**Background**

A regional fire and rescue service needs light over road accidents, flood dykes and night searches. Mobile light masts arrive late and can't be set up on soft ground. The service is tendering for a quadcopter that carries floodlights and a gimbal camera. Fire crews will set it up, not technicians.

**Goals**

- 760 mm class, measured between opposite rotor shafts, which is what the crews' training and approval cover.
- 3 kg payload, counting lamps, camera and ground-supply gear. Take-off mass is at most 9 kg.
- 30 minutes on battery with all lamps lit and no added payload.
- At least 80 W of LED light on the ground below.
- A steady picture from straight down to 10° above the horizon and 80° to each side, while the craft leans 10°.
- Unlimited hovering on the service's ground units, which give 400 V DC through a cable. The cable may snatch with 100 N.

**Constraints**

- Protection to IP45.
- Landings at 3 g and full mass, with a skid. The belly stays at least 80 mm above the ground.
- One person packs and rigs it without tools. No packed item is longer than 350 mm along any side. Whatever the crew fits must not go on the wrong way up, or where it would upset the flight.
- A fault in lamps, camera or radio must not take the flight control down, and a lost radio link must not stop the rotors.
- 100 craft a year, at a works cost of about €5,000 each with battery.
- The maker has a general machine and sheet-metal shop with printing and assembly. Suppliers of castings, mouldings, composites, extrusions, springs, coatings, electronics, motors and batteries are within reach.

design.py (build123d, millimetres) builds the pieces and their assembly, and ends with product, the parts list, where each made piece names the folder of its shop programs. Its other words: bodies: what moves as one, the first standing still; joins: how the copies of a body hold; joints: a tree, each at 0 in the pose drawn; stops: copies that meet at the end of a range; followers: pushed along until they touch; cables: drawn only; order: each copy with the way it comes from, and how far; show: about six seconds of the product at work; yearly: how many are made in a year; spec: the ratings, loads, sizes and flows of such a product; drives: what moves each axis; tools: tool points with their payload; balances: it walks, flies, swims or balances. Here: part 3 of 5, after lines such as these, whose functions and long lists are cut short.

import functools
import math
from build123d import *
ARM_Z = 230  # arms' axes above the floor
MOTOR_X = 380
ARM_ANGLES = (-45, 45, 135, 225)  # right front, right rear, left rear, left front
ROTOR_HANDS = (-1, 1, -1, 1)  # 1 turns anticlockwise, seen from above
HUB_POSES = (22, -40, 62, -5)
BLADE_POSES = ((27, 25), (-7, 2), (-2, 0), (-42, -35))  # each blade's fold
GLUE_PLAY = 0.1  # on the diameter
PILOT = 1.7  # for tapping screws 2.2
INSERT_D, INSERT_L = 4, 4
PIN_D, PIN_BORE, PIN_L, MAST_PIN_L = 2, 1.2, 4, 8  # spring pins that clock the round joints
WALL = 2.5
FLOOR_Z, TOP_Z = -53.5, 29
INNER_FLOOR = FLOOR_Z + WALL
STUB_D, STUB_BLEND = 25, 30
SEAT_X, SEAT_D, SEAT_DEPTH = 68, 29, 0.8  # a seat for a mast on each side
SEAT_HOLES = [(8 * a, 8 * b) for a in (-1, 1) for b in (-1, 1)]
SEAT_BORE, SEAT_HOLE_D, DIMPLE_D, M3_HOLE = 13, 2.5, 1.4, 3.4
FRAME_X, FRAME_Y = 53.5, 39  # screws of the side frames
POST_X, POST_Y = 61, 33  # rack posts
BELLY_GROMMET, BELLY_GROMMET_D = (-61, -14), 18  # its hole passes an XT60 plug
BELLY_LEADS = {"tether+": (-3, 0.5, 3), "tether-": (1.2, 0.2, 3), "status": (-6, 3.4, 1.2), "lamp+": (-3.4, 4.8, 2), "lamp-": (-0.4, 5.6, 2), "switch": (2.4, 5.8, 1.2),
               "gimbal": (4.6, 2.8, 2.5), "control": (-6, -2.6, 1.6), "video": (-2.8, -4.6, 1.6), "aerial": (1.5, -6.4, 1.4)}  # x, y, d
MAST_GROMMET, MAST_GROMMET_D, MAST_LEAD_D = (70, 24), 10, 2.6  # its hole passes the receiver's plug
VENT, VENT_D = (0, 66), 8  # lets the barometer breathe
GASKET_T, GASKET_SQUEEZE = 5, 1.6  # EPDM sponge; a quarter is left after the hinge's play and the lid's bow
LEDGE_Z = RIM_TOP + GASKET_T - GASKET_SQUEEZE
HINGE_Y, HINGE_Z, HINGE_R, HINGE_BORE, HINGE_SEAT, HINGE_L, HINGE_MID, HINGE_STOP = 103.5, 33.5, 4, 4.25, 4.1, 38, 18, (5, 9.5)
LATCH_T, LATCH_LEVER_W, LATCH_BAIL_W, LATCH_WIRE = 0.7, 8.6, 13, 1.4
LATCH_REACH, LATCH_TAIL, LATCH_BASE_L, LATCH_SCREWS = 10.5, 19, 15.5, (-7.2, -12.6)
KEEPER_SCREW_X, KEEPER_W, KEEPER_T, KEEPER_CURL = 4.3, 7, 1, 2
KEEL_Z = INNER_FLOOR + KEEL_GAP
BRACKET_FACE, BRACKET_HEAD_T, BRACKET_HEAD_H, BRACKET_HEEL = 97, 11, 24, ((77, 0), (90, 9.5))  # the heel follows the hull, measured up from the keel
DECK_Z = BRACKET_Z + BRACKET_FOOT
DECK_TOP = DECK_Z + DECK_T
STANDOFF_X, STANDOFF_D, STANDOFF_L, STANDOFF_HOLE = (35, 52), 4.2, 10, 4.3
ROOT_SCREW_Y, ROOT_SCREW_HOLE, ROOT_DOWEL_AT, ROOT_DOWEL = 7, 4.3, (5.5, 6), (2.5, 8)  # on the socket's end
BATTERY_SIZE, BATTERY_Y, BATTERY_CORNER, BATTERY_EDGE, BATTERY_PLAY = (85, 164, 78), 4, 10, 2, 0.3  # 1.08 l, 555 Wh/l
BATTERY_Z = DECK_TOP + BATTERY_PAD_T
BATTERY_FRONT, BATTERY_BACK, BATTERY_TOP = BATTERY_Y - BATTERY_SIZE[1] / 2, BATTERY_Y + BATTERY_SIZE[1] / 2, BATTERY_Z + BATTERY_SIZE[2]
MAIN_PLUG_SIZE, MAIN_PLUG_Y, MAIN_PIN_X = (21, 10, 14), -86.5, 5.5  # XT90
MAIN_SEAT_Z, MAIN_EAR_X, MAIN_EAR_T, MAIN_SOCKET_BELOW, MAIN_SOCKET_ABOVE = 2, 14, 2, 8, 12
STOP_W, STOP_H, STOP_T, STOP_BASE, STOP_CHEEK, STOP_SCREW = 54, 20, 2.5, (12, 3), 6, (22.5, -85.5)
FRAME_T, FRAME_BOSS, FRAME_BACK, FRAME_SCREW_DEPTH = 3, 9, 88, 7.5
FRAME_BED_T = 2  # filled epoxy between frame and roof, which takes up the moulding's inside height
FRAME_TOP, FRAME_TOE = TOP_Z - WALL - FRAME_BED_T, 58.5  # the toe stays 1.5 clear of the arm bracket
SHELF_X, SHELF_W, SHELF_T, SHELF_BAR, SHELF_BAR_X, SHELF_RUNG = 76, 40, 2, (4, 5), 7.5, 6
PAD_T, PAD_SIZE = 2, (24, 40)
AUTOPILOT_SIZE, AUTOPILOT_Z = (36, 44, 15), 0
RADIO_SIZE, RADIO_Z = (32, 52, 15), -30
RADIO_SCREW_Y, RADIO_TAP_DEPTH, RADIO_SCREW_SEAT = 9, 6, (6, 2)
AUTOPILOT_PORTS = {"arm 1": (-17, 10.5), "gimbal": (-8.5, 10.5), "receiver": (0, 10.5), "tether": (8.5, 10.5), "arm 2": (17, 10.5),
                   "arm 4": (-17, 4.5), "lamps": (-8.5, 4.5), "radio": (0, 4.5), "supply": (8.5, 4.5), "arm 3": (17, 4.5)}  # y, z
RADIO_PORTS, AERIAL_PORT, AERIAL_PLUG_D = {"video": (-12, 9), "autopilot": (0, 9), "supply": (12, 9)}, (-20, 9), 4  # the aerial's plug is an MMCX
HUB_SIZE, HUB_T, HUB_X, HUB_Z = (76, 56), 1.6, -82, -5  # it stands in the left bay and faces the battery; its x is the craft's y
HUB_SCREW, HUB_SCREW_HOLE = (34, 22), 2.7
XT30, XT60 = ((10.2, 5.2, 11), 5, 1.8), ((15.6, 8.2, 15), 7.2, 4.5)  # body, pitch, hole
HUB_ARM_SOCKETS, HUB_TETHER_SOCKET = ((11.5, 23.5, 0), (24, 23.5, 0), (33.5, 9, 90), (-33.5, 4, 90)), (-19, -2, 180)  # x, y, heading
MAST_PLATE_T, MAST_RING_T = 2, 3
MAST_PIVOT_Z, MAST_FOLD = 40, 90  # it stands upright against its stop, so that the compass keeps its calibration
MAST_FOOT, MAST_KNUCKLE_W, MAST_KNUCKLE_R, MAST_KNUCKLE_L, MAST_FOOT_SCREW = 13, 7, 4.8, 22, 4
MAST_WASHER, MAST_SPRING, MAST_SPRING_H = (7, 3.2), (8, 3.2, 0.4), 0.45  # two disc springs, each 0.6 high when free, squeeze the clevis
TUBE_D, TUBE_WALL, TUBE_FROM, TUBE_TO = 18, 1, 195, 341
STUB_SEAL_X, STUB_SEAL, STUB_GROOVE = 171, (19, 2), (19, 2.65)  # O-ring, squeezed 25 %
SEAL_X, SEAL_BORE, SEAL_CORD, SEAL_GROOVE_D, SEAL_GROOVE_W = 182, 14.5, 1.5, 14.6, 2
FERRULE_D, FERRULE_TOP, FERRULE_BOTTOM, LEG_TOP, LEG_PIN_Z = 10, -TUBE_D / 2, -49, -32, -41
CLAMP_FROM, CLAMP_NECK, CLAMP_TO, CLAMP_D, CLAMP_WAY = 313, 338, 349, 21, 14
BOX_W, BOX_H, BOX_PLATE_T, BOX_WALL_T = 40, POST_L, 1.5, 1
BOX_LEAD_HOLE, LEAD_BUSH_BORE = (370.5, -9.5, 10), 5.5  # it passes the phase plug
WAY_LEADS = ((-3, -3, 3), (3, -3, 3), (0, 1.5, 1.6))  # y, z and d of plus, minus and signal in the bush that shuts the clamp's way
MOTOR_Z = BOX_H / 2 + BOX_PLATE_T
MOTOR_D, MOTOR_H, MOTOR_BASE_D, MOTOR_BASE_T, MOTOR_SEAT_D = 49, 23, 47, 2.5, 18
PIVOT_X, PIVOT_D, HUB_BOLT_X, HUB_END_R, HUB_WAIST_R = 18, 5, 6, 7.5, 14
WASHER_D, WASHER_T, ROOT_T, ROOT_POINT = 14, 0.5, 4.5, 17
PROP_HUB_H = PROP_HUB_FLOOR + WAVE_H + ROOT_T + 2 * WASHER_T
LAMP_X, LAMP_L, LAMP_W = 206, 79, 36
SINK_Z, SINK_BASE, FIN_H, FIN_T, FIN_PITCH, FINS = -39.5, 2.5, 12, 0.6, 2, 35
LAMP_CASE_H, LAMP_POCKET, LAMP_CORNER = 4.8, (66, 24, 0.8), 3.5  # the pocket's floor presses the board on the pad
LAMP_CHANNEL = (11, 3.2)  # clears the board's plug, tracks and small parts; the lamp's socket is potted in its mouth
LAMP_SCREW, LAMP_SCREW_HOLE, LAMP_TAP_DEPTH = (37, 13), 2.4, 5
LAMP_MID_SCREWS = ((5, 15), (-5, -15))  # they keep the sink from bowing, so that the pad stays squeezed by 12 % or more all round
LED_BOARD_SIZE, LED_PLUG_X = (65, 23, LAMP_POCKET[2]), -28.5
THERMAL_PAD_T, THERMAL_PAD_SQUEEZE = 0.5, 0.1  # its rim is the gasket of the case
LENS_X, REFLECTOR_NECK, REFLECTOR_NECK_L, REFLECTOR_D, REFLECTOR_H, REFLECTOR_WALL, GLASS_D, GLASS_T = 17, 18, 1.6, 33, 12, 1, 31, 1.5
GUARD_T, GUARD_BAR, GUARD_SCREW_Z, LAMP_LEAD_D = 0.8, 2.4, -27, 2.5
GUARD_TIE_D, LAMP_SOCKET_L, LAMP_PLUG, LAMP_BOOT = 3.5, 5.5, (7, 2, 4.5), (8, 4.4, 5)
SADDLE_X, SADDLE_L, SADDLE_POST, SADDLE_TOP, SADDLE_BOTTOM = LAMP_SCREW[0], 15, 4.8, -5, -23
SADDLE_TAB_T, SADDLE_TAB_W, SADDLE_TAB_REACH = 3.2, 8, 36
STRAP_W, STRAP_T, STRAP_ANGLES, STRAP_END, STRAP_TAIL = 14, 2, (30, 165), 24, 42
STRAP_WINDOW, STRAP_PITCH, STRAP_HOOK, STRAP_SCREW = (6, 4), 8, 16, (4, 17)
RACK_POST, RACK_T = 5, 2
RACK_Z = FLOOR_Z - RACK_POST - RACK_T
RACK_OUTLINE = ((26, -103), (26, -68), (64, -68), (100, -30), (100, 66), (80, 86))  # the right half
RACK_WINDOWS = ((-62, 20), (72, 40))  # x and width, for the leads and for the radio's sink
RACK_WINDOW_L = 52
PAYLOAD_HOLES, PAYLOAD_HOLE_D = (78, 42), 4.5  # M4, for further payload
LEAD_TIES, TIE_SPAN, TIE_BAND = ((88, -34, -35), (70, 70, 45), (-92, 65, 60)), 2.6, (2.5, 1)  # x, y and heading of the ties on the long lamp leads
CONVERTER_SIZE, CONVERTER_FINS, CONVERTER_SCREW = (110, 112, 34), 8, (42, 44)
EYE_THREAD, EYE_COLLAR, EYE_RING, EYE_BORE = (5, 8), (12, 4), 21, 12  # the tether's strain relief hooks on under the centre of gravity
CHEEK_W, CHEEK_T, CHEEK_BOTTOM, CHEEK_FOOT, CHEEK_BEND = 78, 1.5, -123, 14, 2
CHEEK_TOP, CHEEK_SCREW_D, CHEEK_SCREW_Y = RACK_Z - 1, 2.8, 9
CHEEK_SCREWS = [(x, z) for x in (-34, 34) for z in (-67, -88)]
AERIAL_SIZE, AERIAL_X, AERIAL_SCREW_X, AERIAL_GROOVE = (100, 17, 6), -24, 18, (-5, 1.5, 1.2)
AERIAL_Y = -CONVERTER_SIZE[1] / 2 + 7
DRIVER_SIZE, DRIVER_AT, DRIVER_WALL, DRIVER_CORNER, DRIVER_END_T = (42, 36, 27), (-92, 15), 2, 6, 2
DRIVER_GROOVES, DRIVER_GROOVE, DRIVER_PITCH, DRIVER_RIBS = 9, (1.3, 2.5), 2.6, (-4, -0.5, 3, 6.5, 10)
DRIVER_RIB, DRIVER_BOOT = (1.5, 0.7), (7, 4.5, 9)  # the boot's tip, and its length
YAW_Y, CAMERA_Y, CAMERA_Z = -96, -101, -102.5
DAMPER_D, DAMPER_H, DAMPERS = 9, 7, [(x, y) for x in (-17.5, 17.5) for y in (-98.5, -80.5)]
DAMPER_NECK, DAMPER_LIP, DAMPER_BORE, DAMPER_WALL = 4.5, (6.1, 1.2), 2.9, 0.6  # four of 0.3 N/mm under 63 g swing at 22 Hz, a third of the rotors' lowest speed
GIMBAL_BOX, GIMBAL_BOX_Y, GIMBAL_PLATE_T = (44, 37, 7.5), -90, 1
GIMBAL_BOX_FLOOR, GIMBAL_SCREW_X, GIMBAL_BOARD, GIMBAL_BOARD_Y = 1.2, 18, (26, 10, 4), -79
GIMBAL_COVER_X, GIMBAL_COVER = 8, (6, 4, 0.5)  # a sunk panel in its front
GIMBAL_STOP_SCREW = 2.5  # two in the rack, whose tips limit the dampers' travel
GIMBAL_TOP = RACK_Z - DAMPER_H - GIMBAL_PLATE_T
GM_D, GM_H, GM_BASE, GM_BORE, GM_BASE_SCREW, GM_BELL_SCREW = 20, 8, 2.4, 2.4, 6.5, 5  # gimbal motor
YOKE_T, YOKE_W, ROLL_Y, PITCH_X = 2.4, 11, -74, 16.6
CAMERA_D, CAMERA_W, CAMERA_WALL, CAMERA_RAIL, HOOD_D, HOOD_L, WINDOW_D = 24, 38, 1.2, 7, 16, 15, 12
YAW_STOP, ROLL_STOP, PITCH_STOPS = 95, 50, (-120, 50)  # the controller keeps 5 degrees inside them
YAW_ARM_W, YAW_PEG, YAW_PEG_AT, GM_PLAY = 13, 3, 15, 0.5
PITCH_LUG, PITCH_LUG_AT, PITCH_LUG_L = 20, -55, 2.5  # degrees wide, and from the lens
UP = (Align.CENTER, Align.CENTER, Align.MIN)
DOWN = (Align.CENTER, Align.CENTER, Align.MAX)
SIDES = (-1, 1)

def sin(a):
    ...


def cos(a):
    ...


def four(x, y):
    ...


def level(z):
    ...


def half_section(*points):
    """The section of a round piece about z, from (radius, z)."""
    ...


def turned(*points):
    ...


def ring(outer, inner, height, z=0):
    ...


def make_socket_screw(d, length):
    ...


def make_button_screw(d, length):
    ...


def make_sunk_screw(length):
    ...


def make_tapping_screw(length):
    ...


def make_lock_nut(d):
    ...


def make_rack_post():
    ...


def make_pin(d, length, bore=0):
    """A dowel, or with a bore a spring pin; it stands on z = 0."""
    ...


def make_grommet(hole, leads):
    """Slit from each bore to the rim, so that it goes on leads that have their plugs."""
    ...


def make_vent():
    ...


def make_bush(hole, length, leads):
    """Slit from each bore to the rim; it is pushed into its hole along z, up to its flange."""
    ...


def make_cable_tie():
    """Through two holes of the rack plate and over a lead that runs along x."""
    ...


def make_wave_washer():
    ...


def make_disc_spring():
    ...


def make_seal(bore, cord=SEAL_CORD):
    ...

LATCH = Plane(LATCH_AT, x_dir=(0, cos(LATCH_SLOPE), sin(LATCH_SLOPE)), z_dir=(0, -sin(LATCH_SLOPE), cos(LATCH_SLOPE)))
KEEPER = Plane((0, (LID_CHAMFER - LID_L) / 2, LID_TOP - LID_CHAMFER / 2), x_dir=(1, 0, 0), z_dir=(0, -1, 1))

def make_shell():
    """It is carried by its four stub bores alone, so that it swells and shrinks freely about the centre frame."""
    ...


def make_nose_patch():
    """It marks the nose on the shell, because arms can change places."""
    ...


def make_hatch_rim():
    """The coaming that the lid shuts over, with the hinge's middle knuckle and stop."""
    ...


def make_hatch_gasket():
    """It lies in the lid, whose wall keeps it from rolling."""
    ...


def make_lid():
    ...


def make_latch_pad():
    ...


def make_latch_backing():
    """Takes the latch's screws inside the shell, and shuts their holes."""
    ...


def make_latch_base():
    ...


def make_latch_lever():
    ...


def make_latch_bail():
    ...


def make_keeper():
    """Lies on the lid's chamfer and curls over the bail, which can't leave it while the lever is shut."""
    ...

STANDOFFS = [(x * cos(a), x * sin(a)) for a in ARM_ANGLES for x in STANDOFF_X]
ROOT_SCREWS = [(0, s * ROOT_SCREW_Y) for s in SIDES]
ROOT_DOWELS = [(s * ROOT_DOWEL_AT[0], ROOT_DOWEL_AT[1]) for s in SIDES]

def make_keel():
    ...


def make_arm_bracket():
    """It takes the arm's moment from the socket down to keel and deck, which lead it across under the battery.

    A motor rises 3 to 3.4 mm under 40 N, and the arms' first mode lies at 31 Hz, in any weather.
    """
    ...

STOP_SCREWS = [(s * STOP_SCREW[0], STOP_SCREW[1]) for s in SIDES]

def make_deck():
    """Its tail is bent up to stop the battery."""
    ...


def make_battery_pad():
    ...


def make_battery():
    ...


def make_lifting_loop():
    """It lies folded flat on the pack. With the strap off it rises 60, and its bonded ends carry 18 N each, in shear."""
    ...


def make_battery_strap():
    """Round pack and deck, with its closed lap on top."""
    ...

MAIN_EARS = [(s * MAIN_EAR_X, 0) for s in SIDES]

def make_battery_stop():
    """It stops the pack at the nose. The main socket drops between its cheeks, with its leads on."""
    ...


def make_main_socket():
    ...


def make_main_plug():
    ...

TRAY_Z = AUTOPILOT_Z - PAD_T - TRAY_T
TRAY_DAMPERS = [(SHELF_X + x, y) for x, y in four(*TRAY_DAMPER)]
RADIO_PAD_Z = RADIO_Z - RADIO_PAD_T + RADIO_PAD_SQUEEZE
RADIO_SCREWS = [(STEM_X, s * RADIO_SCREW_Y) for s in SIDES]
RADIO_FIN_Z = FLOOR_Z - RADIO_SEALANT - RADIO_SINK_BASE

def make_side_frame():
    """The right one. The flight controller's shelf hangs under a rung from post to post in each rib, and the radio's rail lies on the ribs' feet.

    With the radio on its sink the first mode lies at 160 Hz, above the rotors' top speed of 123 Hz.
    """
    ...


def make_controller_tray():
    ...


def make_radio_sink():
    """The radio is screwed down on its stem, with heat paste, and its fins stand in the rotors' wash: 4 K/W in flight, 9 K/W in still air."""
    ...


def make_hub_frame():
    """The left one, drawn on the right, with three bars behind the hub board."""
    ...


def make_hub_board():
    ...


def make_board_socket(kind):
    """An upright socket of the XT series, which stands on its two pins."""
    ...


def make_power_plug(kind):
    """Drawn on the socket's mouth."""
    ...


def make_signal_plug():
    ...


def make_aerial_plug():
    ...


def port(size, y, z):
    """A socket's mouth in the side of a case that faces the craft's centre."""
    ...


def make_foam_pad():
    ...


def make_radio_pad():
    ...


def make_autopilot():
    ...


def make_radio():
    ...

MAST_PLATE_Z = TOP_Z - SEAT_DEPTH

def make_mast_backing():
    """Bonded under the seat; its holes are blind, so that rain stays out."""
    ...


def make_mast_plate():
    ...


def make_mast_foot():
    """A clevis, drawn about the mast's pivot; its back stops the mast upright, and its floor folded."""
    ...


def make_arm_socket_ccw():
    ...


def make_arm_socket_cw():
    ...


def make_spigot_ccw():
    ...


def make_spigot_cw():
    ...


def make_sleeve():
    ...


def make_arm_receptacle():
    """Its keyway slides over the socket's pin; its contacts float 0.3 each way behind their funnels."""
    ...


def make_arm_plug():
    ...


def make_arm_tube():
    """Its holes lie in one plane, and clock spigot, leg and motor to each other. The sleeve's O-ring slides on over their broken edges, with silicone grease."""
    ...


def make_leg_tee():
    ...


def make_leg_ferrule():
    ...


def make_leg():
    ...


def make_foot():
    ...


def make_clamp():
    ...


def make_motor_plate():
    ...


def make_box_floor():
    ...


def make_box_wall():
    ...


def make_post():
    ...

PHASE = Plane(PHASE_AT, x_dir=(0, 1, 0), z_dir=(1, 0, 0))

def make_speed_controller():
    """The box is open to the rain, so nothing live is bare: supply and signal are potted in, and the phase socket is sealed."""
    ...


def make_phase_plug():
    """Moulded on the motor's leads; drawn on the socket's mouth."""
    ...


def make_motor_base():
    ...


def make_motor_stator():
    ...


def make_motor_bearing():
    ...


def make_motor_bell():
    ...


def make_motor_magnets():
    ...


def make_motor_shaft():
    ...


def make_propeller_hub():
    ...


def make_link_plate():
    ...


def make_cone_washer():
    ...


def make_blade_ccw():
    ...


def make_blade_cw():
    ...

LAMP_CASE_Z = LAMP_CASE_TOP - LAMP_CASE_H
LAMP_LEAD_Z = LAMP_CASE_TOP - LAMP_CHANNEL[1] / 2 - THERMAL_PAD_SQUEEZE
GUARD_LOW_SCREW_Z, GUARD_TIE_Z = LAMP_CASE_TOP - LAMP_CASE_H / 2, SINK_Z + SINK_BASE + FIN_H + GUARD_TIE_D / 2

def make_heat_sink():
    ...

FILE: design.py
def lamp_channel():
    start = -LAMP_L / 2 - LAMP_CHANNEL[0] / 2
    with BuildSketch() as channel, Locations(((start + LENS_X) / 2, 0)):
        SlotOverall(LENS_X - start, LAMP_CHANNEL[0])
    return channel.sketch


def make_lamp_case():
    """Drawn from its rim down."""
    with BuildPart() as case:
        Box(LAMP_L, LAMP_W, LAMP_CASE_H, align=DOWN)
        with BuildSketch():
            RectangleRounded(*LAMP_POCKET[:2], LAMP_CORNER)
        extrude(amount=-LAMP_POCKET[2], mode=Mode.SUBTRACT)
        extrude(lamp_channel(), -LAMP_CHANNEL[1], mode=Mode.SUBTRACT)
        with Locations((-LENS_X, 0), (LENS_X, 0)):
            Hole((REFLECTOR_NECK + GLUE_PLAY) / 2)
        with Locations(*four(*LAMP_SCREW), *LAMP_MID_SCREWS):
            Hole(LAMP_SCREW_HOLE / 2)
        with Locations(*[Location((0, s * LAMP_W / 2, -LAMP_CASE_H / 2), (-90 * s, 0, 0)) for s in SIDES]):
            Hole(1, LAMP_TAP_DEPTH - 1.2)
            Hole(0.8, LAMP_TAP_DEPTH)
    return case.part


def make_lamp_socket():
    """Drawn on the lamp's inner end."""
    with BuildPart() as socket:
        Box(LAMP_CHANNEL[0] - GLUE_PLAY, LAMP_CHANNEL[1] - 2 * THERMAL_PAD_SQUEEZE, LAMP_SOCKET_L, align=DOWN)
        Box(*LAMP_PLUG, align=DOWN, mode=Mode.SUBTRACT)
    return socket.part


def make_lamp_plug():
    (w, h, deep), (boot_w, boot_h, boot_l) = LAMP_PLUG, LAMP_BOOT
    with BuildPart() as plug:
        with BuildSketch():
            SlotOverall(boot_w, boot_h)
        with BuildSketch(level(boot_l)):
            SlotOverall(boot_h, LAMP_LEAD_D + 0.6)
        loft()
        Box(w + 0.04, h + 0.04, deep - 0.5, align=DOWN)
    return plug.part


def make_led_board():
    with BuildPart() as board:
        with BuildSketch():
            RectangleRounded(*LED_BOARD_SIZE[:2], LAMP_CORNER)
        extrude(amount=LED_BOARD_SIZE[2])
    return board.part


def make_thermal_pad():
    with BuildPart() as pad:
        with BuildSketch():
            Rectangle(LAMP_L, LAMP_W)
            with Locations(*four(*LAMP_SCREW), *LAMP_MID_SCREWS):
                Circle(LAMP_SCREW_HOLE / 2, mode=Mode.SUBTRACT)
        extrude(amount=-THERMAL_PAD_T)
    return pad.part


def reflector_profile():
    neck, rim, w, floor = REFLECTOR_NECK / 2, REFLECTOR_D / 2, REFLECTOR_WALL, REFLECTOR_NECK_L
    glass = (GLASS_D + 2 * GLUE_PLAY) / 2
    outside = [(neck, floor), (neck, 0), (neck + 1.5, 0), (rim - 2.5, -4.5), (rim, 3 - REFLECTOR_H), (rim, -REFLECTOR_H)]
    inside = [(glass, -REFLECTOR_H), (glass, GLASS_T - REFLECTOR_H), (glass - 0.8, GLASS_T - REFLECTOR_H), (rim - 3.4, -5.2), (neck - w, 0), (neck - w, floor)]
    return outside, inside


def make_reflector():
    return turned(*sum(reflector_profile(), []))


def make_disc(d, thick):
    with BuildPart() as disc:
        Cylinder(d / 2, thick, align=UP)
    return disc.part


def guard_outline():
    top = SINK_Z + SINK_BASE + FIN_H
    with BuildSketch() as outline:
        with Locations((0, (top + LAMP_CASE_Z) / 2)):
            RectangleRounded(LAMP_L, top - LAMP_CASE_Z, 1)
        with Locations((0, GUARD_TIE_Z)):  # lobe for the tie that lies along the fins
            Circle(GUARD_BAR)
        wide = LAMP_L / 2 - SADDLE_POST - GUARD_BAR / 2
        with Locations(*[(s * (wide + GUARD_BAR) / 2, (top - GUARD_BAR + SINK_Z - 1) / 2) for s in SIDES]):
            RectangleRounded(wide, top - GUARD_BAR - SINK_Z + 1, 0.6, mode=Mode.SUBTRACT)
        with Locations((-SADDLE_X, GUARD_SCREW_Z - 1), (SADDLE_X, GUARD_SCREW_Z - 1), (0, GUARD_LOW_SCREW_Z), (0, GUARD_TIE_Z)):
            Circle(1.2, mode=Mode.SUBTRACT)
    return outline.sketch


def make_lamp_guard():
    with BuildPart() as guard:
        extrude(guard_outline(), GUARD_T)
    return guard.part


def on_strap(r, angle, along=0, across=0, out=0):
    """A place under a strap that leaves a tube of radius r at that angle; z points outward."""
    return Rot(angle - 90, 0, 0) * Pos(across, along, r + out)


def thumb_tab():
    with BuildPart() as tab:
        with BuildSketch(Plane.YZ):
            with BuildLine():
                ThreePointArc((-13, SADDLE_BOTTOM + 1.2), (-25, SADDLE_BOTTOM + 0.4), (-SADDLE_TAB_REACH - 1, SADDLE_BOTTOM + 4.5))
            trace(line_width=SADDLE_TAB_T)
        extrude(amount=SADDLE_TAB_W, both=True)
        with BuildSketch():
            SlotOverall(2 * SADDLE_TAB_REACH, SADDLE_TAB_W, rotation=90)
        extrude(amount=2 * SADDLE_BOTTOM, mode=Mode.INTERSECT)
    return tab.part

def make_saddle(r):
    hooked, fixed = STRAP_ANGLES
    side = lambda angle, z: (r - z * sin(angle)) / cos(angle)
    wide, foot = r + 12, SINK_Z + SINK_BASE
    with BuildPart() as saddle:
        with BuildSketch(Plane.YZ):
            Polygon((side(fixed, SADDLE_TOP), SADDLE_TOP), (side(fixed, SADDLE_BOTTOM), SADDLE_BOTTOM), (LAMP_W / 2, SADDLE_BOTTOM), (wide, (r - wide * cos(hooked)) / sin(hooked)), (side(hooked, SADDLE_TOP), SADDLE_TOP), align=None)
            Circle(r, mode=Mode.SUBTRACT)
        extrude(amount=SADDLE_L / 2, both=True)
        with Locations((0, 0, foot)):
            Box(SADDLE_POST, LAMP_W, SADDLE_BOTTOM - foot + 0.5, align=UP)
        with Locations((0, 0, (foot + SADDLE_BOTTOM) / 2)):
            Box(SADDLE_POST, 14, 8, mode=Mode.SUBTRACT)
        add(thumb_tab())
        with Locations(on_strap(r, hooked, STRAP_HOOK)):
            Box(STRAP_WINDOW[0] - 0.2, STRAP_WINDOW[1], 2 * STRAP_T + 0.2)
        with BuildSketch(Plane(on_strap(r, hooked, STRAP_HOOK + 0.8, out=STRAP_T + 0.1))):  # the hook's round head
            RectangleRounded(STRAP_WINDOW[0] + 1.5, STRAP_WINDOW[1] + 2.6, 2.6)
        extrude(amount=1.6)
        with Locations(*[on_strap(r, fixed, -STRAP_SCREW[1], s * STRAP_SCREW[0]) for s in SIDES]):
            Hole(PILOT / 2, 5.5)
        for s in SIDES:
            with Locations(Location((0, s * LAMP_SCREW[1], foot), (180, 0, 0)), Location((0, s * LAMP_W / 2, GUARD_SCREW_Z - 1), (-90 * s, 0, 0))):
                Hole(PILOT / 2, 6.5)
    return saddle.part


def make_stub_saddle():
    return make_saddle(STUB_D / 2)


def make_tube_saddle():
    return make_saddle(TUBE_D / 2)


def make_lamp_strap(r):
    hooked, fixed = STRAP_ANGLES
    with BuildPart() as strap:
        with BuildSketch(Plane(on_strap(r, hooked))):
            Rectangle(STRAP_W, STRAP_TAIL - STRAP_W / 2, align=(Align.CENTER, Align.MIN))
            with Locations((0, STRAP_TAIL - STRAP_W / 2)):
                Circle(STRAP_W / 2)
            with Locations(*[(0, k * STRAP_PITCH) for k in (1, 2, 3)]):
                Rectangle(*STRAP_WINDOW, mode=Mode.SUBTRACT)
        extrude(amount=STRAP_T)
        with BuildSketch(Plane(on_strap(r, fixed))):
            Rectangle(STRAP_W, STRAP_END - 3, align=(Align.CENTER, Align.MAX))
            with Locations(*[(s * STRAP_SCREW[0], -STRAP_SCREW[1]) for s in SIDES]):
                Circle(1.15, mode=Mode.SUBTRACT)
        extrude(amount=STRAP_T)
        with BuildSketch(Plane(on_strap(r, hooked) * Rot(90, 0, 0))):
            Rectangle(STRAP_W, STRAP_T, align=(Align.CENTER, Align.MIN))
        revolve(axis=Axis.X, revolution_arc=fixed - hooked)
        step = math.degrees(STRAP_PITCH / (r + STRAP_T))
        with Locations(*[on_strap(r, hooked + k * step) for k in range(3)]):
            Box(*STRAP_WINDOW, 3 * STRAP_T, mode=Mode.SUBTRACT)
        with Locations(*[on_strap(r, hooked, STRAP_TAIL - 5 - 2.5 * k, out=STRAP_T) for k in range(4)]):  # grip ribs
            Box(8, 1, 1)
    return strap.part


# ================================================================ belly
def rack_outline():
    with BuildSketch() as outline:
        Polygon(*RACK_OUTLINE, *[(-x, y) for x, y in RACK_OUTLINE[::-1]], align=None)
        fillet(outline.vertices(), 2)
        for x, wide in RACK_WINDOWS:
            with Locations((x, 0)):
                RectangleRounded(wide, RACK_WINDOW_L, 3, mode=Mode.SUBTRACT)
        with GridLocations(38, 56, 2, 2):
            RectangleRounded(30, 48, 6, mode=Mode.SUBTRACT)
        with Locations(*four(POST_X, POST_Y), *four(*CONVERTER_SCREW)):
            Circle(1.7, mode=Mode.SUBTRACT)
        with Locations(*four(*PAYLOAD_HOLES)):
            Circle(PAYLOAD_HOLE_D / 2, mode=Mode.SUBTRACT)
        with Locations(*[(x - s * TIE_SPAN * sin(a), y + s * TIE_SPAN * cos(a)) for x, y, a in LEAD_TIES for s in SIDES]):
            Circle(1.5, mode=Mode.SUBTRACT)
        with Locations(*DRIVER_TOP_SCREWS):
            Circle(1.4, mode=Mode.SUBTRACT)
        with Locations(*DAMPERS):
            Circle(DAMPER_NECK / 2, mode=Mode.SUBTRACT)
    return outline.sketch


def make_rack_plate():
    with BuildPart() as plate:
        extrude(rack_outline(), RACK_T)
        with Locations(*GIMBAL_SCREWS):
            Hole(GIMBAL_STOP_SCREW / 2)
    return plate.part


CONVERTER_TERMINAL = (-CONVERTER_SIZE[0] / 2 - 6.5, -11, RACK_Z - 10)
EYE_Z = RACK_Z - CONVERTER_SIZE[2] - CONVERTER_FINS


def make_converter():
    w, l, h = CONVERTER_SIZE
    with BuildPart() as converter:
        with Locations((0, 0, RACK_Z)):
            Box(w, l, h, align=DOWN)
        fillet(converter.edges().filter_by(Axis.Z), 1.5)
        with Locations(level(RACK_Z - h)), GridLocations(5.5, 1, 20, 1):
            Box(1.5, l, CONVERTER_FINS, align=DOWN)
        with Locations(Location((0, 0, EYE_Z), (180, 0, 0))):  # boss for the tether's eye
            Cylinder(EYE_COLLAR[0] / 2 + 1.5, CONVERTER_FINS, align=DOWN)
            Hole(EYE_THREAD[0] / 2, EYE_THREAD[1] + 2)
        with Locations(*[(x, y, RACK_Z - z) for x, y in four(46.5, l / 2) for z in (9.5, 25)]):  # air inlets
            Box(13, 3, 13, mode=Mode.SUBTRACT)
        with Locations(CONVERTER_TERMINAL):
            Box(14, 9, 12, align=DOWN)
        with Locations((w / 2, 0, RACK_Z - h / 2)):  # the tether's inlet, under its cap
            Cylinder(7, 12, rotation=(0, 90, 0))
        with Locations(*[(x, y, RACK_Z) for x, y in four(*CONVERTER_SCREW)]):
            Hole(1.5, 6)
        with Locations(*[Location((x, s * l / 2, z), (-90 * s, 0, 0)) for x, z in CHEEK_SCREWS for s in SIDES]):
            Hole(1.25, 6)
    return converter.part


def cheek_windows():
    """In x and z."""
    with BuildSketch() as windows:
        for s in SIDES:
            Polygon((s * 35, -113), (s * 26, -113), (s * 32, -103), align=None)
            Polygon((s * 27, -88), (s * 3, -88), (s * 27, -72), align=None)
        Polygon((-21, -67), (21, -67), (0, -83), align=None)
        fillet(windows.vertices(), 1.2)
        with Locations((0, -104.5)):
            Rectangle(46, 2.4)
        with Locations((0, -108.5)), GridLocations(4.4, 1, 11, 1):
            Rectangle(2, 9)
        with Locations(*CHEEK_SCREWS):
            Circle(CHEEK_SCREW_D / 2)
    return windows.sketch


def make_rack_cheek():
    """Drawn with its inner face on y = 0 and its foot toward +y."""
    with BuildPart() as cheek:
        with BuildSketch(Plane.YZ) as section:
            Polygon((-CHEEK_T, CHEEK_TOP), (-CHEEK_T, CHEEK_BOTTOM), (CHEEK_FOOT, CHEEK_BOTTOM), (CHEEK_FOOT, CHEEK_BOTTOM + CHEEK_T), (0, CHEEK_BOTTOM + CHEEK_T), (0, CHEEK_TOP), align=None)
            fillet(section.vertices().sort_by_distance((0, CHEEK_BOTTOM + CHEEK_T))[0], CHEEK_BEND)
            fillet(section.vertices().sort_by_distance((-CHEEK_T, CHEEK_BOTTOM))[0], CHEEK_BEND + CHEEK_T)
        extrude(amount=CHEEK_W / 2, both=True)
        with BuildSketch(Plane.XZ):
            add(cheek_windows())
        extrude(amount=CHEEK_T, mode=Mode.SUBTRACT)
        with Locations(*[(s * AERIAL_SCREW_X, CHEEK_SCREW_Y, CHEEK_BOTTOM + CHEEK_T) for s in SIDES]):
            Hole(CHEEK_SCREW_D / 2, CHEEK_T)
    return cheek.part


def make_aerial():
    with BuildPart() as aerial:
        with Locations((AERIAL_X, AERIAL_Y, CHEEK_BOTTOM)):
            Box(*AERIAL_SIZE, align=DOWN)
        chamfer(aerial.edges().filter_by(Axis.X), 0.8)
        with Locations((AERIAL_X, AERIAL_Y + AERIAL_GROOVE[0], CHEEK_BOTTOM)):
            Box(AERIAL_SIZE[0], *AERIAL_GROOVE[1:], align=DOWN, mode=Mode.SUBTRACT)
        with Locations(*[(s * AERIAL_SCREW_X, CHEEK_SCREW_Y - CONVERTER_SIZE[1] / 2, CHEEK_BOTTOM) for s in SIDES]):
            Hole(1.25, 5.4)
    return aerial.part


DRIVER_SCREWS = four((DRIVER_SIZE[1] - DRIVER_CORNER) / 2, (DRIVER_SIZE[2] - DRIVER_CORNER) / 2)
DRIVER_TOP_SCREWS = [(DRIVER_AT[0], DRIVER_AT[1] + s * DRIVER_SCREWS[-1][0]) for s in SIDES]
DRIVER_TAP = 5.5


def driver_section():
    """The finned extrusion, in y and z: outline and hollow."""
    (_, w, h), (gap, deep), c = DRIVER_SIZE, DRIVER_GROOVE, DRIVER_CORNER
    outline = [(-w / 2, h / 2), (-w / 2, -h / 2), (w / 2, -h / 2), (w / 2, h / 2)]
    for k in range(DRIVER_GROOVES):
        y = ((DRIVER_GROOVES - 1) / 2 - k) * DRIVER_PITCH
        outline += [(y + gap / 2, h / 2), (y + gap / 2, h / 2 - deep), (y - gap / 2, h / 2 - deep), (y - gap / 2, h / 2)]
    right = [(w / 2 - c, DRIVER_WALL - h / 2), (w / 2 - c, c - h / 2), (w / 2 - DRIVER_WALL, c - h / 2), (w / 2 - DRIVER_WALL, h / 2 - c - 2), (w / 2 - c, h / 2 - c - 2), (w / 2 - c, h / 2 - deep - DRIVER_WALL)]
    return outline, right + [(-y, z) for y, z in right[::-1]]


def make_driver_case():
    l, w, h = DRIVER_SIZE
    outline, hollow = driver_section()
    with BuildPart() as case:
        with BuildSketch(Plane.YZ):
            Polygon(*outline, align=None)
            Polygon(*hollow, align=None, mode=Mode.SUBTRACT)
        extrude(amount=l / 2, both=True)
        with Locations(*[(x, -w / 2, 0) for x in DRIVER_RIBS]):
            Box(DRIVER_RIB[0], 2 * DRIVER_RIB[1], h, mode=Mode.SUBTRACT)
        with Locations(*[Location((s * l / 2, y, z), (0, 90 * s, 0)) for y, z in DRIVER_SCREWS for s in SIDES], *[(0, s * DRIVER_SCREWS[-1][0], h / 2) for s in SIDES]):
            Hole(1.25, DRIVER_TAP)
            Hole(1.025, DRIVER_TAP + 1)
    return case.part


def driver_end_outline():
    with BuildSketch() as outline:
        RectangleRounded(*DRIVER_SIZE[1:], 1)
        RectangleRounded(16, 8, 1, mode=Mode.SUBTRACT)
        with Locations(*DRIVER_SCREWS):
            Circle(1.4, mode=Mode.SUBTRACT)
    return outline.sketch


def make_driver_end():
    with BuildPart() as end:
        extrude(driver_end_outline(), DRIVER_END_T)
    return end.part


def make_driver_module():
    with BuildPart() as module:
        Box(DRIVER_SIZE[0] - 10, DRIVER_SIZE[1] - 2 * DRIVER_CORNER - 0.4, 16, align=UP)
    return module.part


DRIVER_PLUG_SIZE = (22, 14, 9)


def make_driver_plug():
    """A right-angle plug, drawn on the end plate's outer face."""
    with BuildPart() as plug:
        with BuildSketch():
            RectangleRounded(*DRIVER_PLUG_SIZE[:2], 2)
        extrude(amount=DRIVER_PLUG_SIZE[2])
        chamfer(plug.edges().group_by(Axis.Z)[-1], 1)
        with BuildSketch():
            RectangleRounded(15.8, 7.8, 1)
        extrude(amount=-DRIVER_END_T - 3)
    return plug.part


def make_driver_boot():
    """It tapers from the outer plug to the two lamp leads."""
    with BuildPart() as boot:
        with BuildSketch():
            RectangleRounded(DRIVER_PLUG_SIZE[0] - 2, DRIVER_PLUG_SIZE[1] - 2, 3)
        with BuildSketch(level(DRIVER_BOOT[2])):
            RectangleRounded(*DRIVER_BOOT[:2], 2)
        loft()
    return boot.part


# ================================================================ gimbal
def make_damper():
    """A hollow ball with a neck and a lip at each end; it stands on the thinner of its two plates."""
    neck, (lip, lip_t), bore, top = DAMPER_NECK / 2, DAMPER_LIP, DAMPER_BORE / 2, DAMPER_H + RACK_T
    r, lip, seat, w = DAMPER_D / 2, lip / 2, 0.8, DAMPER_WALL
    with BuildPart() as damper:
        with BuildSketch(Plane.XZ):
            with BuildLine():
                Polyline((lip, seat), (lip, 0), (neck, 0), (neck, -GIMBAL_PLATE_T), (lip, -GIMBAL_PLATE_T), (neck, -GIMBAL_PLATE_T - lip_t), (bore, -GIMBAL_PLATE_T - lip_t), (bore, seat), (lip - 1.5 * w, seat + w / 3))
                ThreePointArc((lip - 1.5 * w, seat + w / 3), (r - w, DAMPER_H / 2), (lip - 1.5 * w, DAMPER_H - seat - w / 3))
                Polyline((lip - 1.5 * w, DAMPER_H - seat - w / 3), (bore, DAMPER_H - seat), (bore, top + lip_t), (neck, top + lip_t), (lip, top), (neck, top), (neck, DAMPER_H), (lip, DAMPER_H), (lip, DAMPER_H - seat))
                ThreePointArc((lip, DAMPER_H - seat), (r, DAMPER_H / 2), (lip, seat))
            make_face()
        revolve(axis=Axis.Z)
    return damper.part


GIMBAL_SCREWS = [(s * GIMBAL_SCREW_X, GIMBAL_BOX_Y) for s in SIDES]


def gimbal_plate_outline():
    with BuildSketch() as outline:
        with Locations((0, GIMBAL_BOX_Y)):
            RectangleRounded(*GIMBAL_BOX[:2], 4)
        with Locations(*DAMPERS):
            Circle(DAMPER_NECK / 2, mode=Mode.SUBTRACT)
        with Locations(*GIMBAL_SCREWS):
            Circle(1.2, mode=Mode.SUBTRACT)
        with Locations((-GM_BASE_SCREW, YAW_Y), (GM_BASE_SCREW, YAW_Y)):
            Circle(0.9, mode=Mode.SUBTRACT)
        with Locations((0, YAW_Y)):
            Circle(2, mode=Mode.SUBTRACT)
        with Locations((0, GIMBAL_BOARD_Y - 1)):
            SlotOverall(18, 5, mode=Mode.SUBTRACT)
    return outline.sketch


def make_gimbal_plate():
    with BuildPart() as plate:
        extrude(gimbal_plate_outline(), GIMBAL_PLATE_T)
    return plate.part


def make_gimbal_box():
    """Rain that gets in drains round the yaw motor."""
    w, l, h = GIMBAL_BOX
    with BuildPart() as box:
        with BuildSketch(), Locations((0, GIMBAL_BOX_Y)):
            RectangleRounded(w, l, 4)
        extrude(amount=-h)
        chamfer(box.edges().group_by(Axis.Z)[0], 0.8)
        with BuildSketch(), Locations((0, GIMBAL_BOX_Y)):
            RectangleRounded(w - 16, l - 3, 2.5)
        extrude(amount=GIMBAL_BOX_FLOOR - h, mode=Mode.SUBTRACT)
        with Locations((0, YAW_Y)):
            Hole(GM_D / 2 + GM_PLAY)
        with BuildSketch(Plane.XZ.offset(l / 2 - GIMBAL_BOX_Y)), Locations((GIMBAL_COVER_X, -h / 2)):
            RectangleRounded(*GIMBAL_COVER[:2], 1)
        extrude(amount=-GIMBAL_COVER[2], mode=Mode.SUBTRACT)
        with Locations(*[(x - math.copysign(1, x), y) for x, y in DAMPERS]):  # room for the dampers' lips
            Box(DAMPER_LIP[0] + 2.6, DAMPER_LIP[0] + 0.6, DAMPER_LIP[1] + 0.4, align=DOWN, mode=Mode.SUBTRACT)
        with Locations(*GIMBAL_SCREWS):
            Hole(PILOT / 2, h - GIMBAL_BOX_FLOOR)
        with Locations(*[Pos(0, YAW_Y, -h) * Rot(0, 0, s * YAW_STOP) * Pos(-s * (YAW_ARM_W + YAW_PEG) / 2, YAW_PEG_AT) for s in SIDES]):  # pegs that stop the yaw arm
            Box(YAW_PEG, YAW_PEG, GM_H - h + YOKE_T, align=DOWN)
    return box.part


def make_gimbal_board():
    with BuildPart() as board:  # potted
        with BuildSketch():
            RectangleRounded(*GIMBAL_BOARD[:2], 2)
        extrude(amount=GIMBAL_BOARD[2])
    return board.part


def make_gimbal_stator():
    """Base, bearing tower with its two bearings, nine wound teeth and the angle sensor."""
    with BuildPart() as stator:
        add(ring(GM_D, 4.04, GM_BASE))
        add(ring(7.5, 4.04, 3, GM_BASE))
        with Locations(level(GM_BASE + 1.7)), PolarLocations(5.5, 9):
            Box(4, 2.2, 2.4)
        with Locations((-GM_BASE_SCREW, 0, 0), (GM_BASE_SCREW, 0, 0)):
            Cylinder(0.8, GM_BASE, align=UP, mode=Mode.SUBTRACT)
    return stator.part


def make_gimbal_rotor():
    roof = GM_H - 2.4
    with BuildPart() as rotor:
        revolve(half_section((GM_BORE / 2, 0.3), (2, 0.3), (2, roof), (8, roof), (8, GM_BASE + 0.3), (GM_D / 2, GM_BASE + 0.3), (GM_D / 2, GM_H - 0.4), (GM_D / 2 - 0.4, GM_H), (GM_BORE / 2, GM_H)), Axis.Z)
        with Locations((-GM_BELL_SCREW, 0, GM_H), (GM_BELL_SCREW, 0, GM_H)):
            Hole(0.8, GM_H - roof)
    return rotor.part


YAW_MOTOR = Plane((0, YAW_Y, GIMBAL_TOP), x_dir=(1, 0, 0), z_dir=(0, 0, -1))
ROLL_MOTOR = Plane((0, ROLL_Y, CAMERA_Z), x_dir=(1, 0, 0), z_dir=(0, -1, 0))
PITCH_MOTOR = Plane((PITCH_X, CAMERA_Y, CAMERA_Z), x_dir=(0, 0, 1), z_dir=(-1, 0, 0))
ROLL_BELL = Plane(ROLL_MOTOR.location * Rot(0, 0, 90))


def motor_holes(plane, spacing):
    """Two screw holes and the cable's hole, as a sketch on that plane."""
    with BuildSketch(plane) as holes:
        Circle(GM_BORE / 2 + 0.5)
        with Locations((-spacing, 0), (spacing, 0)):
            Circle(0.95)
    return holes.sketch


def make_yaw_arm():
    top = GIMBAL_TOP - GM_H
    with BuildPart() as arm:
        with BuildSketch(Plane.YZ) as section:
            Polygon((YAW_Y, top), (YAW_Y, top - YOKE_T), (ROLL_Y, top - YOKE_T), (ROLL_Y, CAMERA_Z), (ROLL_Y + YOKE_T, CAMERA_Z), (ROLL_Y + YOKE_T, top), align=None)
            fillet(section.vertices().sort_by_distance((ROLL_Y, top - YOKE_T))[0], 5)
            fillet(section.vertices().sort_by_distance((ROLL_Y + YOKE_T, top))[0], 5 + YOKE_T)
        extrude(amount=YAW_ARM_W / 2, both=True)
        with Locations(YAW_MOTOR.offset(GM_H), ROLL_MOTOR.offset(-YOKE_T)):
            Cylinder(GM_D / 2, YOKE_T, align=UP)
        extrude(motor_holes(YAW_MOTOR.offset(GM_H), GM_BELL_SCREW), YOKE_T, mode=Mode.SUBTRACT)
        extrude(motor_holes(ROLL_MOTOR, GM_BASE_SCREW), -YOKE_T, mode=Mode.SUBTRACT)
        with Locations((0, ROLL_Y, top - 8)):  # way for the harness
            Box(3, 12, 7, mode=Mode.SUBTRACT)
    return arm.part


def sector(start, end):
    """A ring's sector between the motor and the camera's rim, about the pitch axis; 0 is ahead, and the angles rise upward."""
    with BuildSketch() as ring_sector:
        Circle(CAMERA_D / 2)
        Circle(GM_D / 2 + GM_PLAY, mode=Mode.SUBTRACT)
        Polygon((0, 0), *[(-CAMERA_D * cos(a), CAMERA_D * sin(a)) for a in (end + (start - end) * k / 4 for k in range(5))], align=None, mode=Mode.INTERSECT)
    return Plane.YZ.offset(PITCH_X - GM_H) * ring_sector.sketch


def make_roll_arm():
    back, side = ROLL_Y - GM_H, CAMERA_W / 2
    with BuildPart() as arm:
        with BuildSketch(level(CAMERA_Z)) as section:
            Polygon((0, back), (0, back - YOKE_T), (PITCH_X, back - YOKE_T), (PITCH_X, CAMERA_Y + 8), (side, CAMERA_Y + 8), (side, back), align=None)
            fillet(section.vertices().sort_by_distance((PITCH_X, back - YOKE_T))[0], 3)
            fillet(section.vertices().sort_by_distance((side, back))[0], 3 + YOKE_T)
        extrude(amount=YOKE_W / 2, both=True)
        with Locations(ROLL_MOTOR.offset(GM_H)):
            Cylinder(GM_D / 2, YOKE_T, align=UP)
        with Locations(PITCH_MOTOR.offset(-YOKE_T)):  # the cheek round the pitch motor
            r, high = CAMERA_D / 2, YOKE_T + GM_H - GM_PLAY
            add(turned((0, 0), (r - 1.5, 0), (r, 1.5), (r, high), (GM_D / 2 + GM_PLAY, high), (GM_D / 2 + GM_PLAY, YOKE_T), (0, YOKE_T)))
        window = sector(PITCH_LUG_AT + PITCH_STOPS[0] - PITCH_LUG / 2, PITCH_LUG_AT + PITCH_STOPS[1] + PITCH_LUG / 2)  # its ends stop the camera's lug
        extrude(Pos(0, CAMERA_Y, CAMERA_Z) * window, PITCH_LUG_L + GM_PLAY, dir=(1, 0, 0), mode=Mode.SUBTRACT)
        with BuildSketch(Plane.XZ.offset(YOKE_T - back)), Locations((0, CAMERA_Z)):  # a shroud under the roll motor, whose edges stop on the yaw arm
            Circle(CAMERA_D / 2)
            for s in SIDES:
                Rectangle(YAW_ARM_W, CAMERA_D, rotation=s * ROLL_STOP, align=(Align.CENTER, Align.MIN), mode=Mode.SUBTRACT)
            Rectangle(YAW_ARM_W, CAMERA_D, align=(Align.CENTER, Align.MIN), mode=Mode.SUBTRACT)
        extrude(amount=-2 * YOKE_T - GM_H)
        with Locations(ROLL_MOTOR.offset(GM_H)):
            Cylinder(GM_D / 2 + GM_PLAY, GM_H + YOKE_T, align=DOWN, mode=Mode.SUBTRACT)
        extrude(motor_holes(ROLL_BELL.offset(GM_H), GM_BELL_SCREW), YOKE_T, mode=Mode.SUBTRACT)
        extrude(motor_holes(PITCH_MOTOR, GM_BASE_SCREW), -YOKE_T, mode=Mode.SUBTRACT)
        with Locations((side - 1, back - 5, CAMERA_Z)):  # way for the harness
            Box(8, 4, 3, mode=Mode.SUBTRACT)
    return arm.part


CAMERA_CAP_T = 1.5


def make_camera_case():
    """Drawn about the pitch axis, at the lens."""
    start, end = CAMERA_CAP_T - CAMERA_W / 2, PITCH_X - GM_H
    with BuildPart() as case:
        with BuildSketch(Plane.YZ.offset(start)):
            Circle(CAMERA_D / 2)
        extrude(amount=end - start)
        with BuildSketch(Plane.XZ):
            Circle(HOOD_D / 2)
        extrude(amount=HOOD_L)
        chamfer(case.edges().sort_by(Axis.Y)[0], 0.8)
        extrude(sector(PITCH_LUG_AT - PITCH_LUG / 2, PITCH_LUG_AT + PITCH_LUG / 2), PITCH_LUG_L, dir=(1, 0, 0))
        with BuildSketch(Plane.YZ.offset(start)):
            Circle(CAMERA_D / 2 - CAMERA_WALL)
            Rectangle(CAMERA_D, 2 * CAMERA_RAIL, mode=Mode.INTERSECT)
        extrude(amount=end - start - CAMERA_WALL, mode=Mode.SUBTRACT)
        with Locations(Plane.XZ.offset(HOOD_L)):
            CounterBoreHole(WINDOW_D / 2 - 1, WINDOW_D / 2 + GLUE_PLAY, 1.5, HOOD_L)
        extrude(motor_holes(Plane((end, 0, 0), x_dir=(0, 0, 1), z_dir=(-1, 0, 0)), GM_BELL_SCREW), CAMERA_WALL, mode=Mode.SUBTRACT)
    return case.part


def make_camera_cap():
    with BuildPart() as cap:
        with BuildSketch(Plane.YZ.offset(-CAMERA_W / 2)):
            Circle(CAMERA_D / 2)
        extrude(amount=CAMERA_CAP_T)
        chamfer(cap.edges().sort_by(Axis.X)[0], 1.2)
        with BuildSketch(Plane.YZ.offset(CAMERA_CAP_T - CAMERA_W / 2)):
            Circle(CAMERA_D / 2 - CAMERA_WALL - GLUE_PLAY)
            Rectangle(CAMERA_D, 2 * (CAMERA_RAIL - GLUE_PLAY), mode=Mode.INTERSECT)
        extrude(amount=3)
    return cap.part


def make_camera_module():
    with BuildPart() as module:
        with Locations((0, 0, -3)):
            Box(10, 2 * CAMERA_RAIL - GLUE_PLAY, 2, align=DOWN)
            Cylinder(4.5, 13, align=UP)
    return module.part


# ================================================================ places
CRAFT = Pos(0, 0, ARM_Z)
ARMS = [CRAFT * Rot(0, 0, a) for a in ARM_ANGLES]
ALONG = Plane.YZ.location  # lays a piece's z along the arm, and its y upward
FLIP = Rot(180, 0, 0)
MOTORS = [arm * Pos(MOTOR_X, 0, MOTOR_Z) for arm in ARMS]
ROTORS = [motor * Rot(0, 0, pose - a) for motor, pose, a in zip(MOTORS, HUB_POSES, ARM_ANGLES)]
PROP_HUBS = [rotor * Pos(0, 0, MOTOR_H) for rotor in ROTORS]
PIVOTS = [hub * Rot(0, 0, turn) * Pos(PIVOT_X, 0, 0) for hub in PROP_HUBS for turn in (0, 180)]
FOLDS = [fold for pair in BLADE_POSES for fold in pair]
BLADE_HANDS = [hand for hand in ROTOR_HANDS for _ in SIDES]
BLADES = [pivot * Pos(0, 0, PROP_HUB_H - WASHER_T - ROOT_T / 2) * Rot(0, 0, fold) for pivot, fold in zip(PIVOTS, FOLDS)]
LAMPS = [arm * Pos(LAMP_X, 0, 0) for arm in ARMS]
SADDLES = [(Pos(-SADDLE_X, 0, 0), STUB_D / 2), (Pos(SADDLE_X, 0, 0), TUBE_D / 2)]
LENSES = [lamp * Pos(s * LENS_X, 0, LAMP_CASE_Z) for lamp in LAMPS for s in SIDES]
FRAMES = [CRAFT, CRAFT * Rot(0, 0, 180)]
ROOTS = [arm * Pos(BRACKET_FACE, 0, 0) * ALONG for arm in ARMS]
HUB = CRAFT * Pos(HUB_X, 0, HUB_Z) * ALONG
*HUB_SOCKETS, TETHER_SOCKET = [HUB * Pos(x, y, HUB_T) * Rot(0, 0, heading) for x, y, heading in (*HUB_ARM_SOCKETS, HUB_TETHER_SOCKET)]
AUTOPILOT, RADIO = CRAFT * Pos(SHELF_X, 0, AUTOPILOT_Z), CRAFT * Pos(SHELF_X, 0, RADIO_Z)
AUTOPILOT_PLUGS = {name: AUTOPILOT * port(AUTOPILOT_SIZE, *place) for name, place in AUTOPILOT_PORTS.items()}
RADIO_PLUGS, AERIAL_PLUG = {name: RADIO * port(RADIO_SIZE, *place) for name, place in RADIO_PORTS.items()}, RADIO * port(RADIO_SIZE, *AERIAL_PORT)
PHASE_PLUGS = [arm * PHASE.location for arm in ARMS]
LAMP_PLUGS = [lamp * port((LAMP_L,), 0, LAMP_LEAD_Z) for lamp in LAMPS]
MAIN_SOCKET = CRAFT * Pos(0, MAIN_PLUG_Y, MAIN_SEAT_Z)
MAST_PLATE = CRAFT * Pos(SEAT_X, 0, MAST_PLATE_Z)
MAST = CRAFT * Pos(SEAT_X, 0, MAST_PIVOT_Z)
CHEEKS = [CRAFT * Rot(0, 0, turn) * Pos(0, -CONVERTER_SIZE[1] / 2, 0) for turn in (0, 180)]
DRIVER = CRAFT * Pos(*DRIVER_AT, RACK_Z - DRIVER_SIZE[2] / 2)
DRIVER_ENDS = [DRIVER * Rot(0, 0, turn) * Pos(DRIVER_SIZE[0] / 2, 0, 0) * ALONG for turn in (0, 180)]
GIMBAL_STATORS = [CRAFT * p.location for p in (YAW_MOTOR, ROLL_MOTOR, PITCH_MOTOR)]
GIMBAL_ROTORS = [CRAFT * p.location for p in (YAW_MOTOR, ROLL_BELL, PITCH_MOTOR)]
CAMERA = CRAFT * Pos(0, CAMERA_Y, CAMERA_Z)
TIES = [CRAFT * Pos(x, y, RACK_Z) * Rot(0, 0, heading) for x, y, heading in LEAD_TIES]


def facing_y(x, y, z):
    """A screw's place on a face that looks along y, away from y = 0."""
    return Location((x, y, z), (-90 if y > 0 else 90, 0, 0))


if __name__ == "__main__":
    socket_screw, button_screw, tapping_screw = map(functools.cache, (make_socket_screw, make_button_screw, make_tapping_screw))
    insert, frame_bed, bracket, standoff = ring(INSERT_D, 3, INSERT_L, -INSERT_L), ring(FRAME_BOSS, M3_HOLE, FRAME_BED_T), make_arm_bracket(), ring(STANDOFF_D, 3, STANDOFF_L)
    dowel, key_pin, mast_pin, leg_pin = make_pin(*ROOT_DOWEL), *[make_pin(PIN_D, length, PIN_BORE) for length in (PIN_L, MAST_PIN_L, FERRULE_D)]
    signal_plug, lamp_socket, lamp_plug, guard_tie, deck_screw = make_signal_plug(), make_lamp_socket(), make_lamp_plug(), ring(GUARD_TIE_D, 2, LAMP_W, -LAMP_W / 2), make_sunk_screw(10)
    mast_washer, disc_spring = ring(*MAST_WASHER, WASHER_T), make_disc_spring()
    hub_socket, hub_plug, rack_post, cheek, driver_end, driver_plug = make_board_socket(XT30), make_power_plug(XT30), make_rack_post(), make_rack_cheek(), make_driver_end(), make_driver_plug()
    socket_ccw, socket_cw, spigot_ccw, spigot_cw = make_arm_socket_ccw(), make_arm_socket_cw(), make_spigot_ccw(), make_spigot_cw()
    receptacle, arm_plug, seal, drag_ring, sleeve, tube = make_arm_receptacle(), make_arm_plug(), make_seal(SEAL_BORE), make_seal(TUBE_D), make_sleeve(), make_arm_tube()
    tee, ferrule, leg, foot = make_leg_tee(), make_leg_ferrule(), make_leg(), make_foot()
    clamp, motor_plate, box_floor, box_wall, post, esc = make_clamp(), make_motor_plate(), make_box_floor(), make_box_wall(), make_post(), make_speed_controller()
    motor_base, stator, bearing, bell, magnets, shaft = make_motor_base(), make_motor_stator(), make_motor_bearing(), make_motor_bell(), make_motor_magnets(), make_motor_shaft()
    prop_hub, link_plate, cone_washer, washer = make_propeller_hub(), make_link_plate(), make_cone_washer(), ring(WASHER_D, PIVOT_D + 0.3, WASHER_T)
    blade_ccw, blade_cw, blade_spring, cable_tie = make_blade_ccw(), make_blade_cw(), make_wave_washer(), make_cable_tie()
    sink, lamp_case, led_board, reflector, glass, guard = make_heat_sink(), make_lamp_case(), make_led_board(), make_reflector(), make_disc(GLASS_D, GLASS_T), make_lamp_guard()

    stub_saddle, tube_saddle, stub_strap, tube_strap = make_stub_saddle(), make_tube_saddle(), make_lamp_strap(STUB_D / 2), make_lamp_strap(TUBE_D / 2)
    thermal_pad, lead_bush, damper, gimbal_stator, gimbal_rotor = make_thermal_pad(), make_bush(BOX_LEAD_HOLE[2], BOX_PLATE_T, [(0, 0, LEAD_BUSH_BORE)]), make_damper(), make_gimbal_stator(), make_gimbal_rotor()
    stub_seal, way_bush, phase_plug = make_seal(*STUB_SEAL), make_bush(CLAMP_WAY, CLAMP_TO - TUBE_TO, [(-y, z, d) for y, z, d in WAY_LEADS]), make_phase_plug()
    assembly = Compound(children=[
        CRAFT * make_shell(),  # Shell-1
        CRAFT * make_hatch_rim(),  # Hatch rim-1
        CRAFT * Pos(0, 0, LEDGE_Z - GASKET_T) * make_hatch_gasket(),  # Hatch gasket-1
        CRAFT * make_lid(),  # Lid-1
        CRAFT * Pos(-HINGE_L / 2, HINGE_Y, HINGE_Z) * ALONG * FLIP * socket_screw(4, 45),  # Hinge bolt-1
        CRAFT * Pos(HINGE_L / 2, HINGE_Y, HINGE_Z) * ALONG * make_lock_nut(4),  # Hinge nut-1
        CRAFT * make_latch_backing(),  # Latch backing-1
        CRAFT * make_latch_pad(),  # Latch pad-1
        CRAFT * LATCH.location * make_latch_base(),  # Latch base-1
        CRAFT * LATCH.location * make_latch_lever(),  # Latch lever-1
        CRAFT * LATCH.location * make_latch_bail(),  # Latch bail-1
        *[CRAFT * LATCH.location * Pos(x, 0, LATCH_T) * tapping_screw(9.5) for x in LATCH_SCREWS],  # Latch screw
        CRAFT * KEEPER.location * make_keeper(),  # Keeper-1
        *[CRAFT * KEEPER.location * Pos(s * KEEPER_SCREW_X, 0, KEEPER_T) * tapping_screw(6.5) for s in SIDES],  # Keeper screw
        CRAFT * Pos(*BELLY_GROMMET, FLOOR_Z) * make_grommet(BELLY_GROMMET_D, BELLY_LEADS.values()),  # Belly grommet-1
        CRAFT * Pos(*MAST_GROMMET, TOP_Z - WALL) * make_grommet(MAST_GROMMET_D, [(0, 0, MAST_LEAD_D)]),  # Mast grommet-1
        CRAFT * Pos(*VENT, FLOOR_Z) * make_vent(),  # Vent-1
        CRAFT * make_nose_patch(),  # Nose patch-1

        FRAMES[0] * make_side_frame(),  # Side frame-1
        FRAMES[1] * make_hub_frame(),  # Hub frame-1
        *[frame * place * insert for frame in FRAMES for s in SIDES for place in (Pos(FRAME_X, s * FRAME_Y, FRAME_TOP), Pos(POST_X, s * POST_Y, INNER_FLOOR) * FLIP)],  # Insert
        *[frame * Pos(FRAME_X, s * FRAME_Y, FRAME_TOP) * frame_bed for frame in FRAMES for s in SIDES],  # Frame bed
        *[CRAFT * Pos(x, y, TOP_Z) * button_screw(3, 10) for x, y in four(FRAME_X, FRAME_Y)],  # Roof screw
        HUB * make_hub_board(),  # Hub board-1
        *[HUB * Pos(x, y, HUB_T) * tapping_screw(6.5) for x, y in four(*HUB_SCREW)],  # Hub screw
        *[place * hub_socket for place in HUB_SOCKETS],  # Hub socket
        *[place * Pos(0, 0, XT30[0][2]) * hub_plug for place in HUB_SOCKETS],  # Hub plug
        TETHER_SOCKET * make_board_socket(XT60),  # Tether socket-1
        TETHER_SOCKET * Pos(0, 0, XT60[0][2]) * make_power_plug(XT60),  # Tether plug-1
        *[CRAFT * Pos(x, y, TRAY_Z) * FLIP * damper for x, y in TRAY_DAMPERS],  # Tray damper
        CRAFT * Pos(SHELF_X, 0, TRAY_Z) * make_controller_tray(),  # Controller tray-1
        AUTOPILOT * Pos(0, 0, -PAD_T) * make_foam_pad(),  # Foam pad-1
        AUTOPILOT * make_autopilot(),  # Flight controller-1
        CRAFT * Pos(SHELF_X, 0, RADIO_PAD_Z) * make_radio_pad(),  # Radio pad-1
        RADIO * make_radio(),  # Radio-1
        CRAFT * make_radio_sink(),  # Radio sink-1
        *[CRAFT * Pos(x, y, RADIO_FIN_Z + RADIO_SCREW_SEAT[1]) * FLIP * socket_screw(3, 30) for x, y in RADIO_SCREWS],  # Radio screw
        *[place * signal_plug for place in (*AUTOPILOT_PLUGS.values(), *RADIO_PLUGS.values())],  # Signal plug
        AERIAL_PLUG * make_aerial_plug(),  # Aerial plug-1

        CRAFT * Pos(0, 0, KEEL_Z) * make_keel(),  # Keel-1
        *[CRAFT * Pos(x, y, KEEL_Z) * standoff for x, y in STANDOFFS],  # Standoff
        *[arm * bracket for arm in ARMS],  # Arm bracket
        *[root * Pos(x, y, -BRACKET_HEAD_T) * FLIP * socket_screw(4, 20) for root in ROOTS for x, y in ROOT_SCREWS],  # Root screw
        *[root * Pos(x, y, -ROOT_DOWEL[1] / 2) * dowel for root in ROOTS for x, y in ROOT_DOWELS],  # Root dowel
        CRAFT * Pos(0, 0, DECK_Z) * make_deck(),  # Deck-1
        *[CRAFT * Pos(x, y, DECK_TOP) * deck_screw for x, y in STANDOFFS],  # Deck screw
        CRAFT * make_battery_stop(),  # Battery stop-1
        *[CRAFT * Pos(x, y, DECK_TOP + STOP_BASE[1]) * button_screw(3, 6) for x, y in STOP_SCREWS],  # Stop screw
        CRAFT * Pos(0, BATTERY_Y, DECK_TOP) * make_battery_pad(),  # Battery pad-1
        CRAFT * Pos(0, BATTERY_Y, BATTERY_Z) * make_battery(),  # Battery-1
        CRAFT * Pos(0, BATTERY_Y, BATTERY_TOP) * make_lifting_loop(),  # Lifting loop-1
        CRAFT * make_battery_strap(),  # Battery strap-1
        MAIN_SOCKET * make_main_socket(),  # Battery socket-1
        *[MAIN_SOCKET * Pos(x, y, MAIN_EAR_T) * tapping_screw(6.5) for x, y in MAIN_EARS],  # Socket screw
        MAIN_SOCKET * Pos(0, 0, MAIN_SOCKET_ABOVE) * make_main_plug(),  # Battery plug-1

        CRAFT * Pos(SEAT_X, 0, TOP_Z - WALL) * make_mast_backing(),  # Mast backing-1
        MAST_PLATE * make_mast_plate(),  # Mast plate-1
        *[MAST_PLATE * Pos(x, y, MAST_PLATE_T) * tapping_screw(9.5) for x, y in SEAT_HOLES],  # Mast plate screw
        MAST * make_mast_foot(),  # Mast foot-1
        *[MAST_PLATE * Pos(0, s * MAST_FOOT_SCREW, 0) * FLIP * tapping_screw(6.5) for s in SIDES],  # Mast foot screw
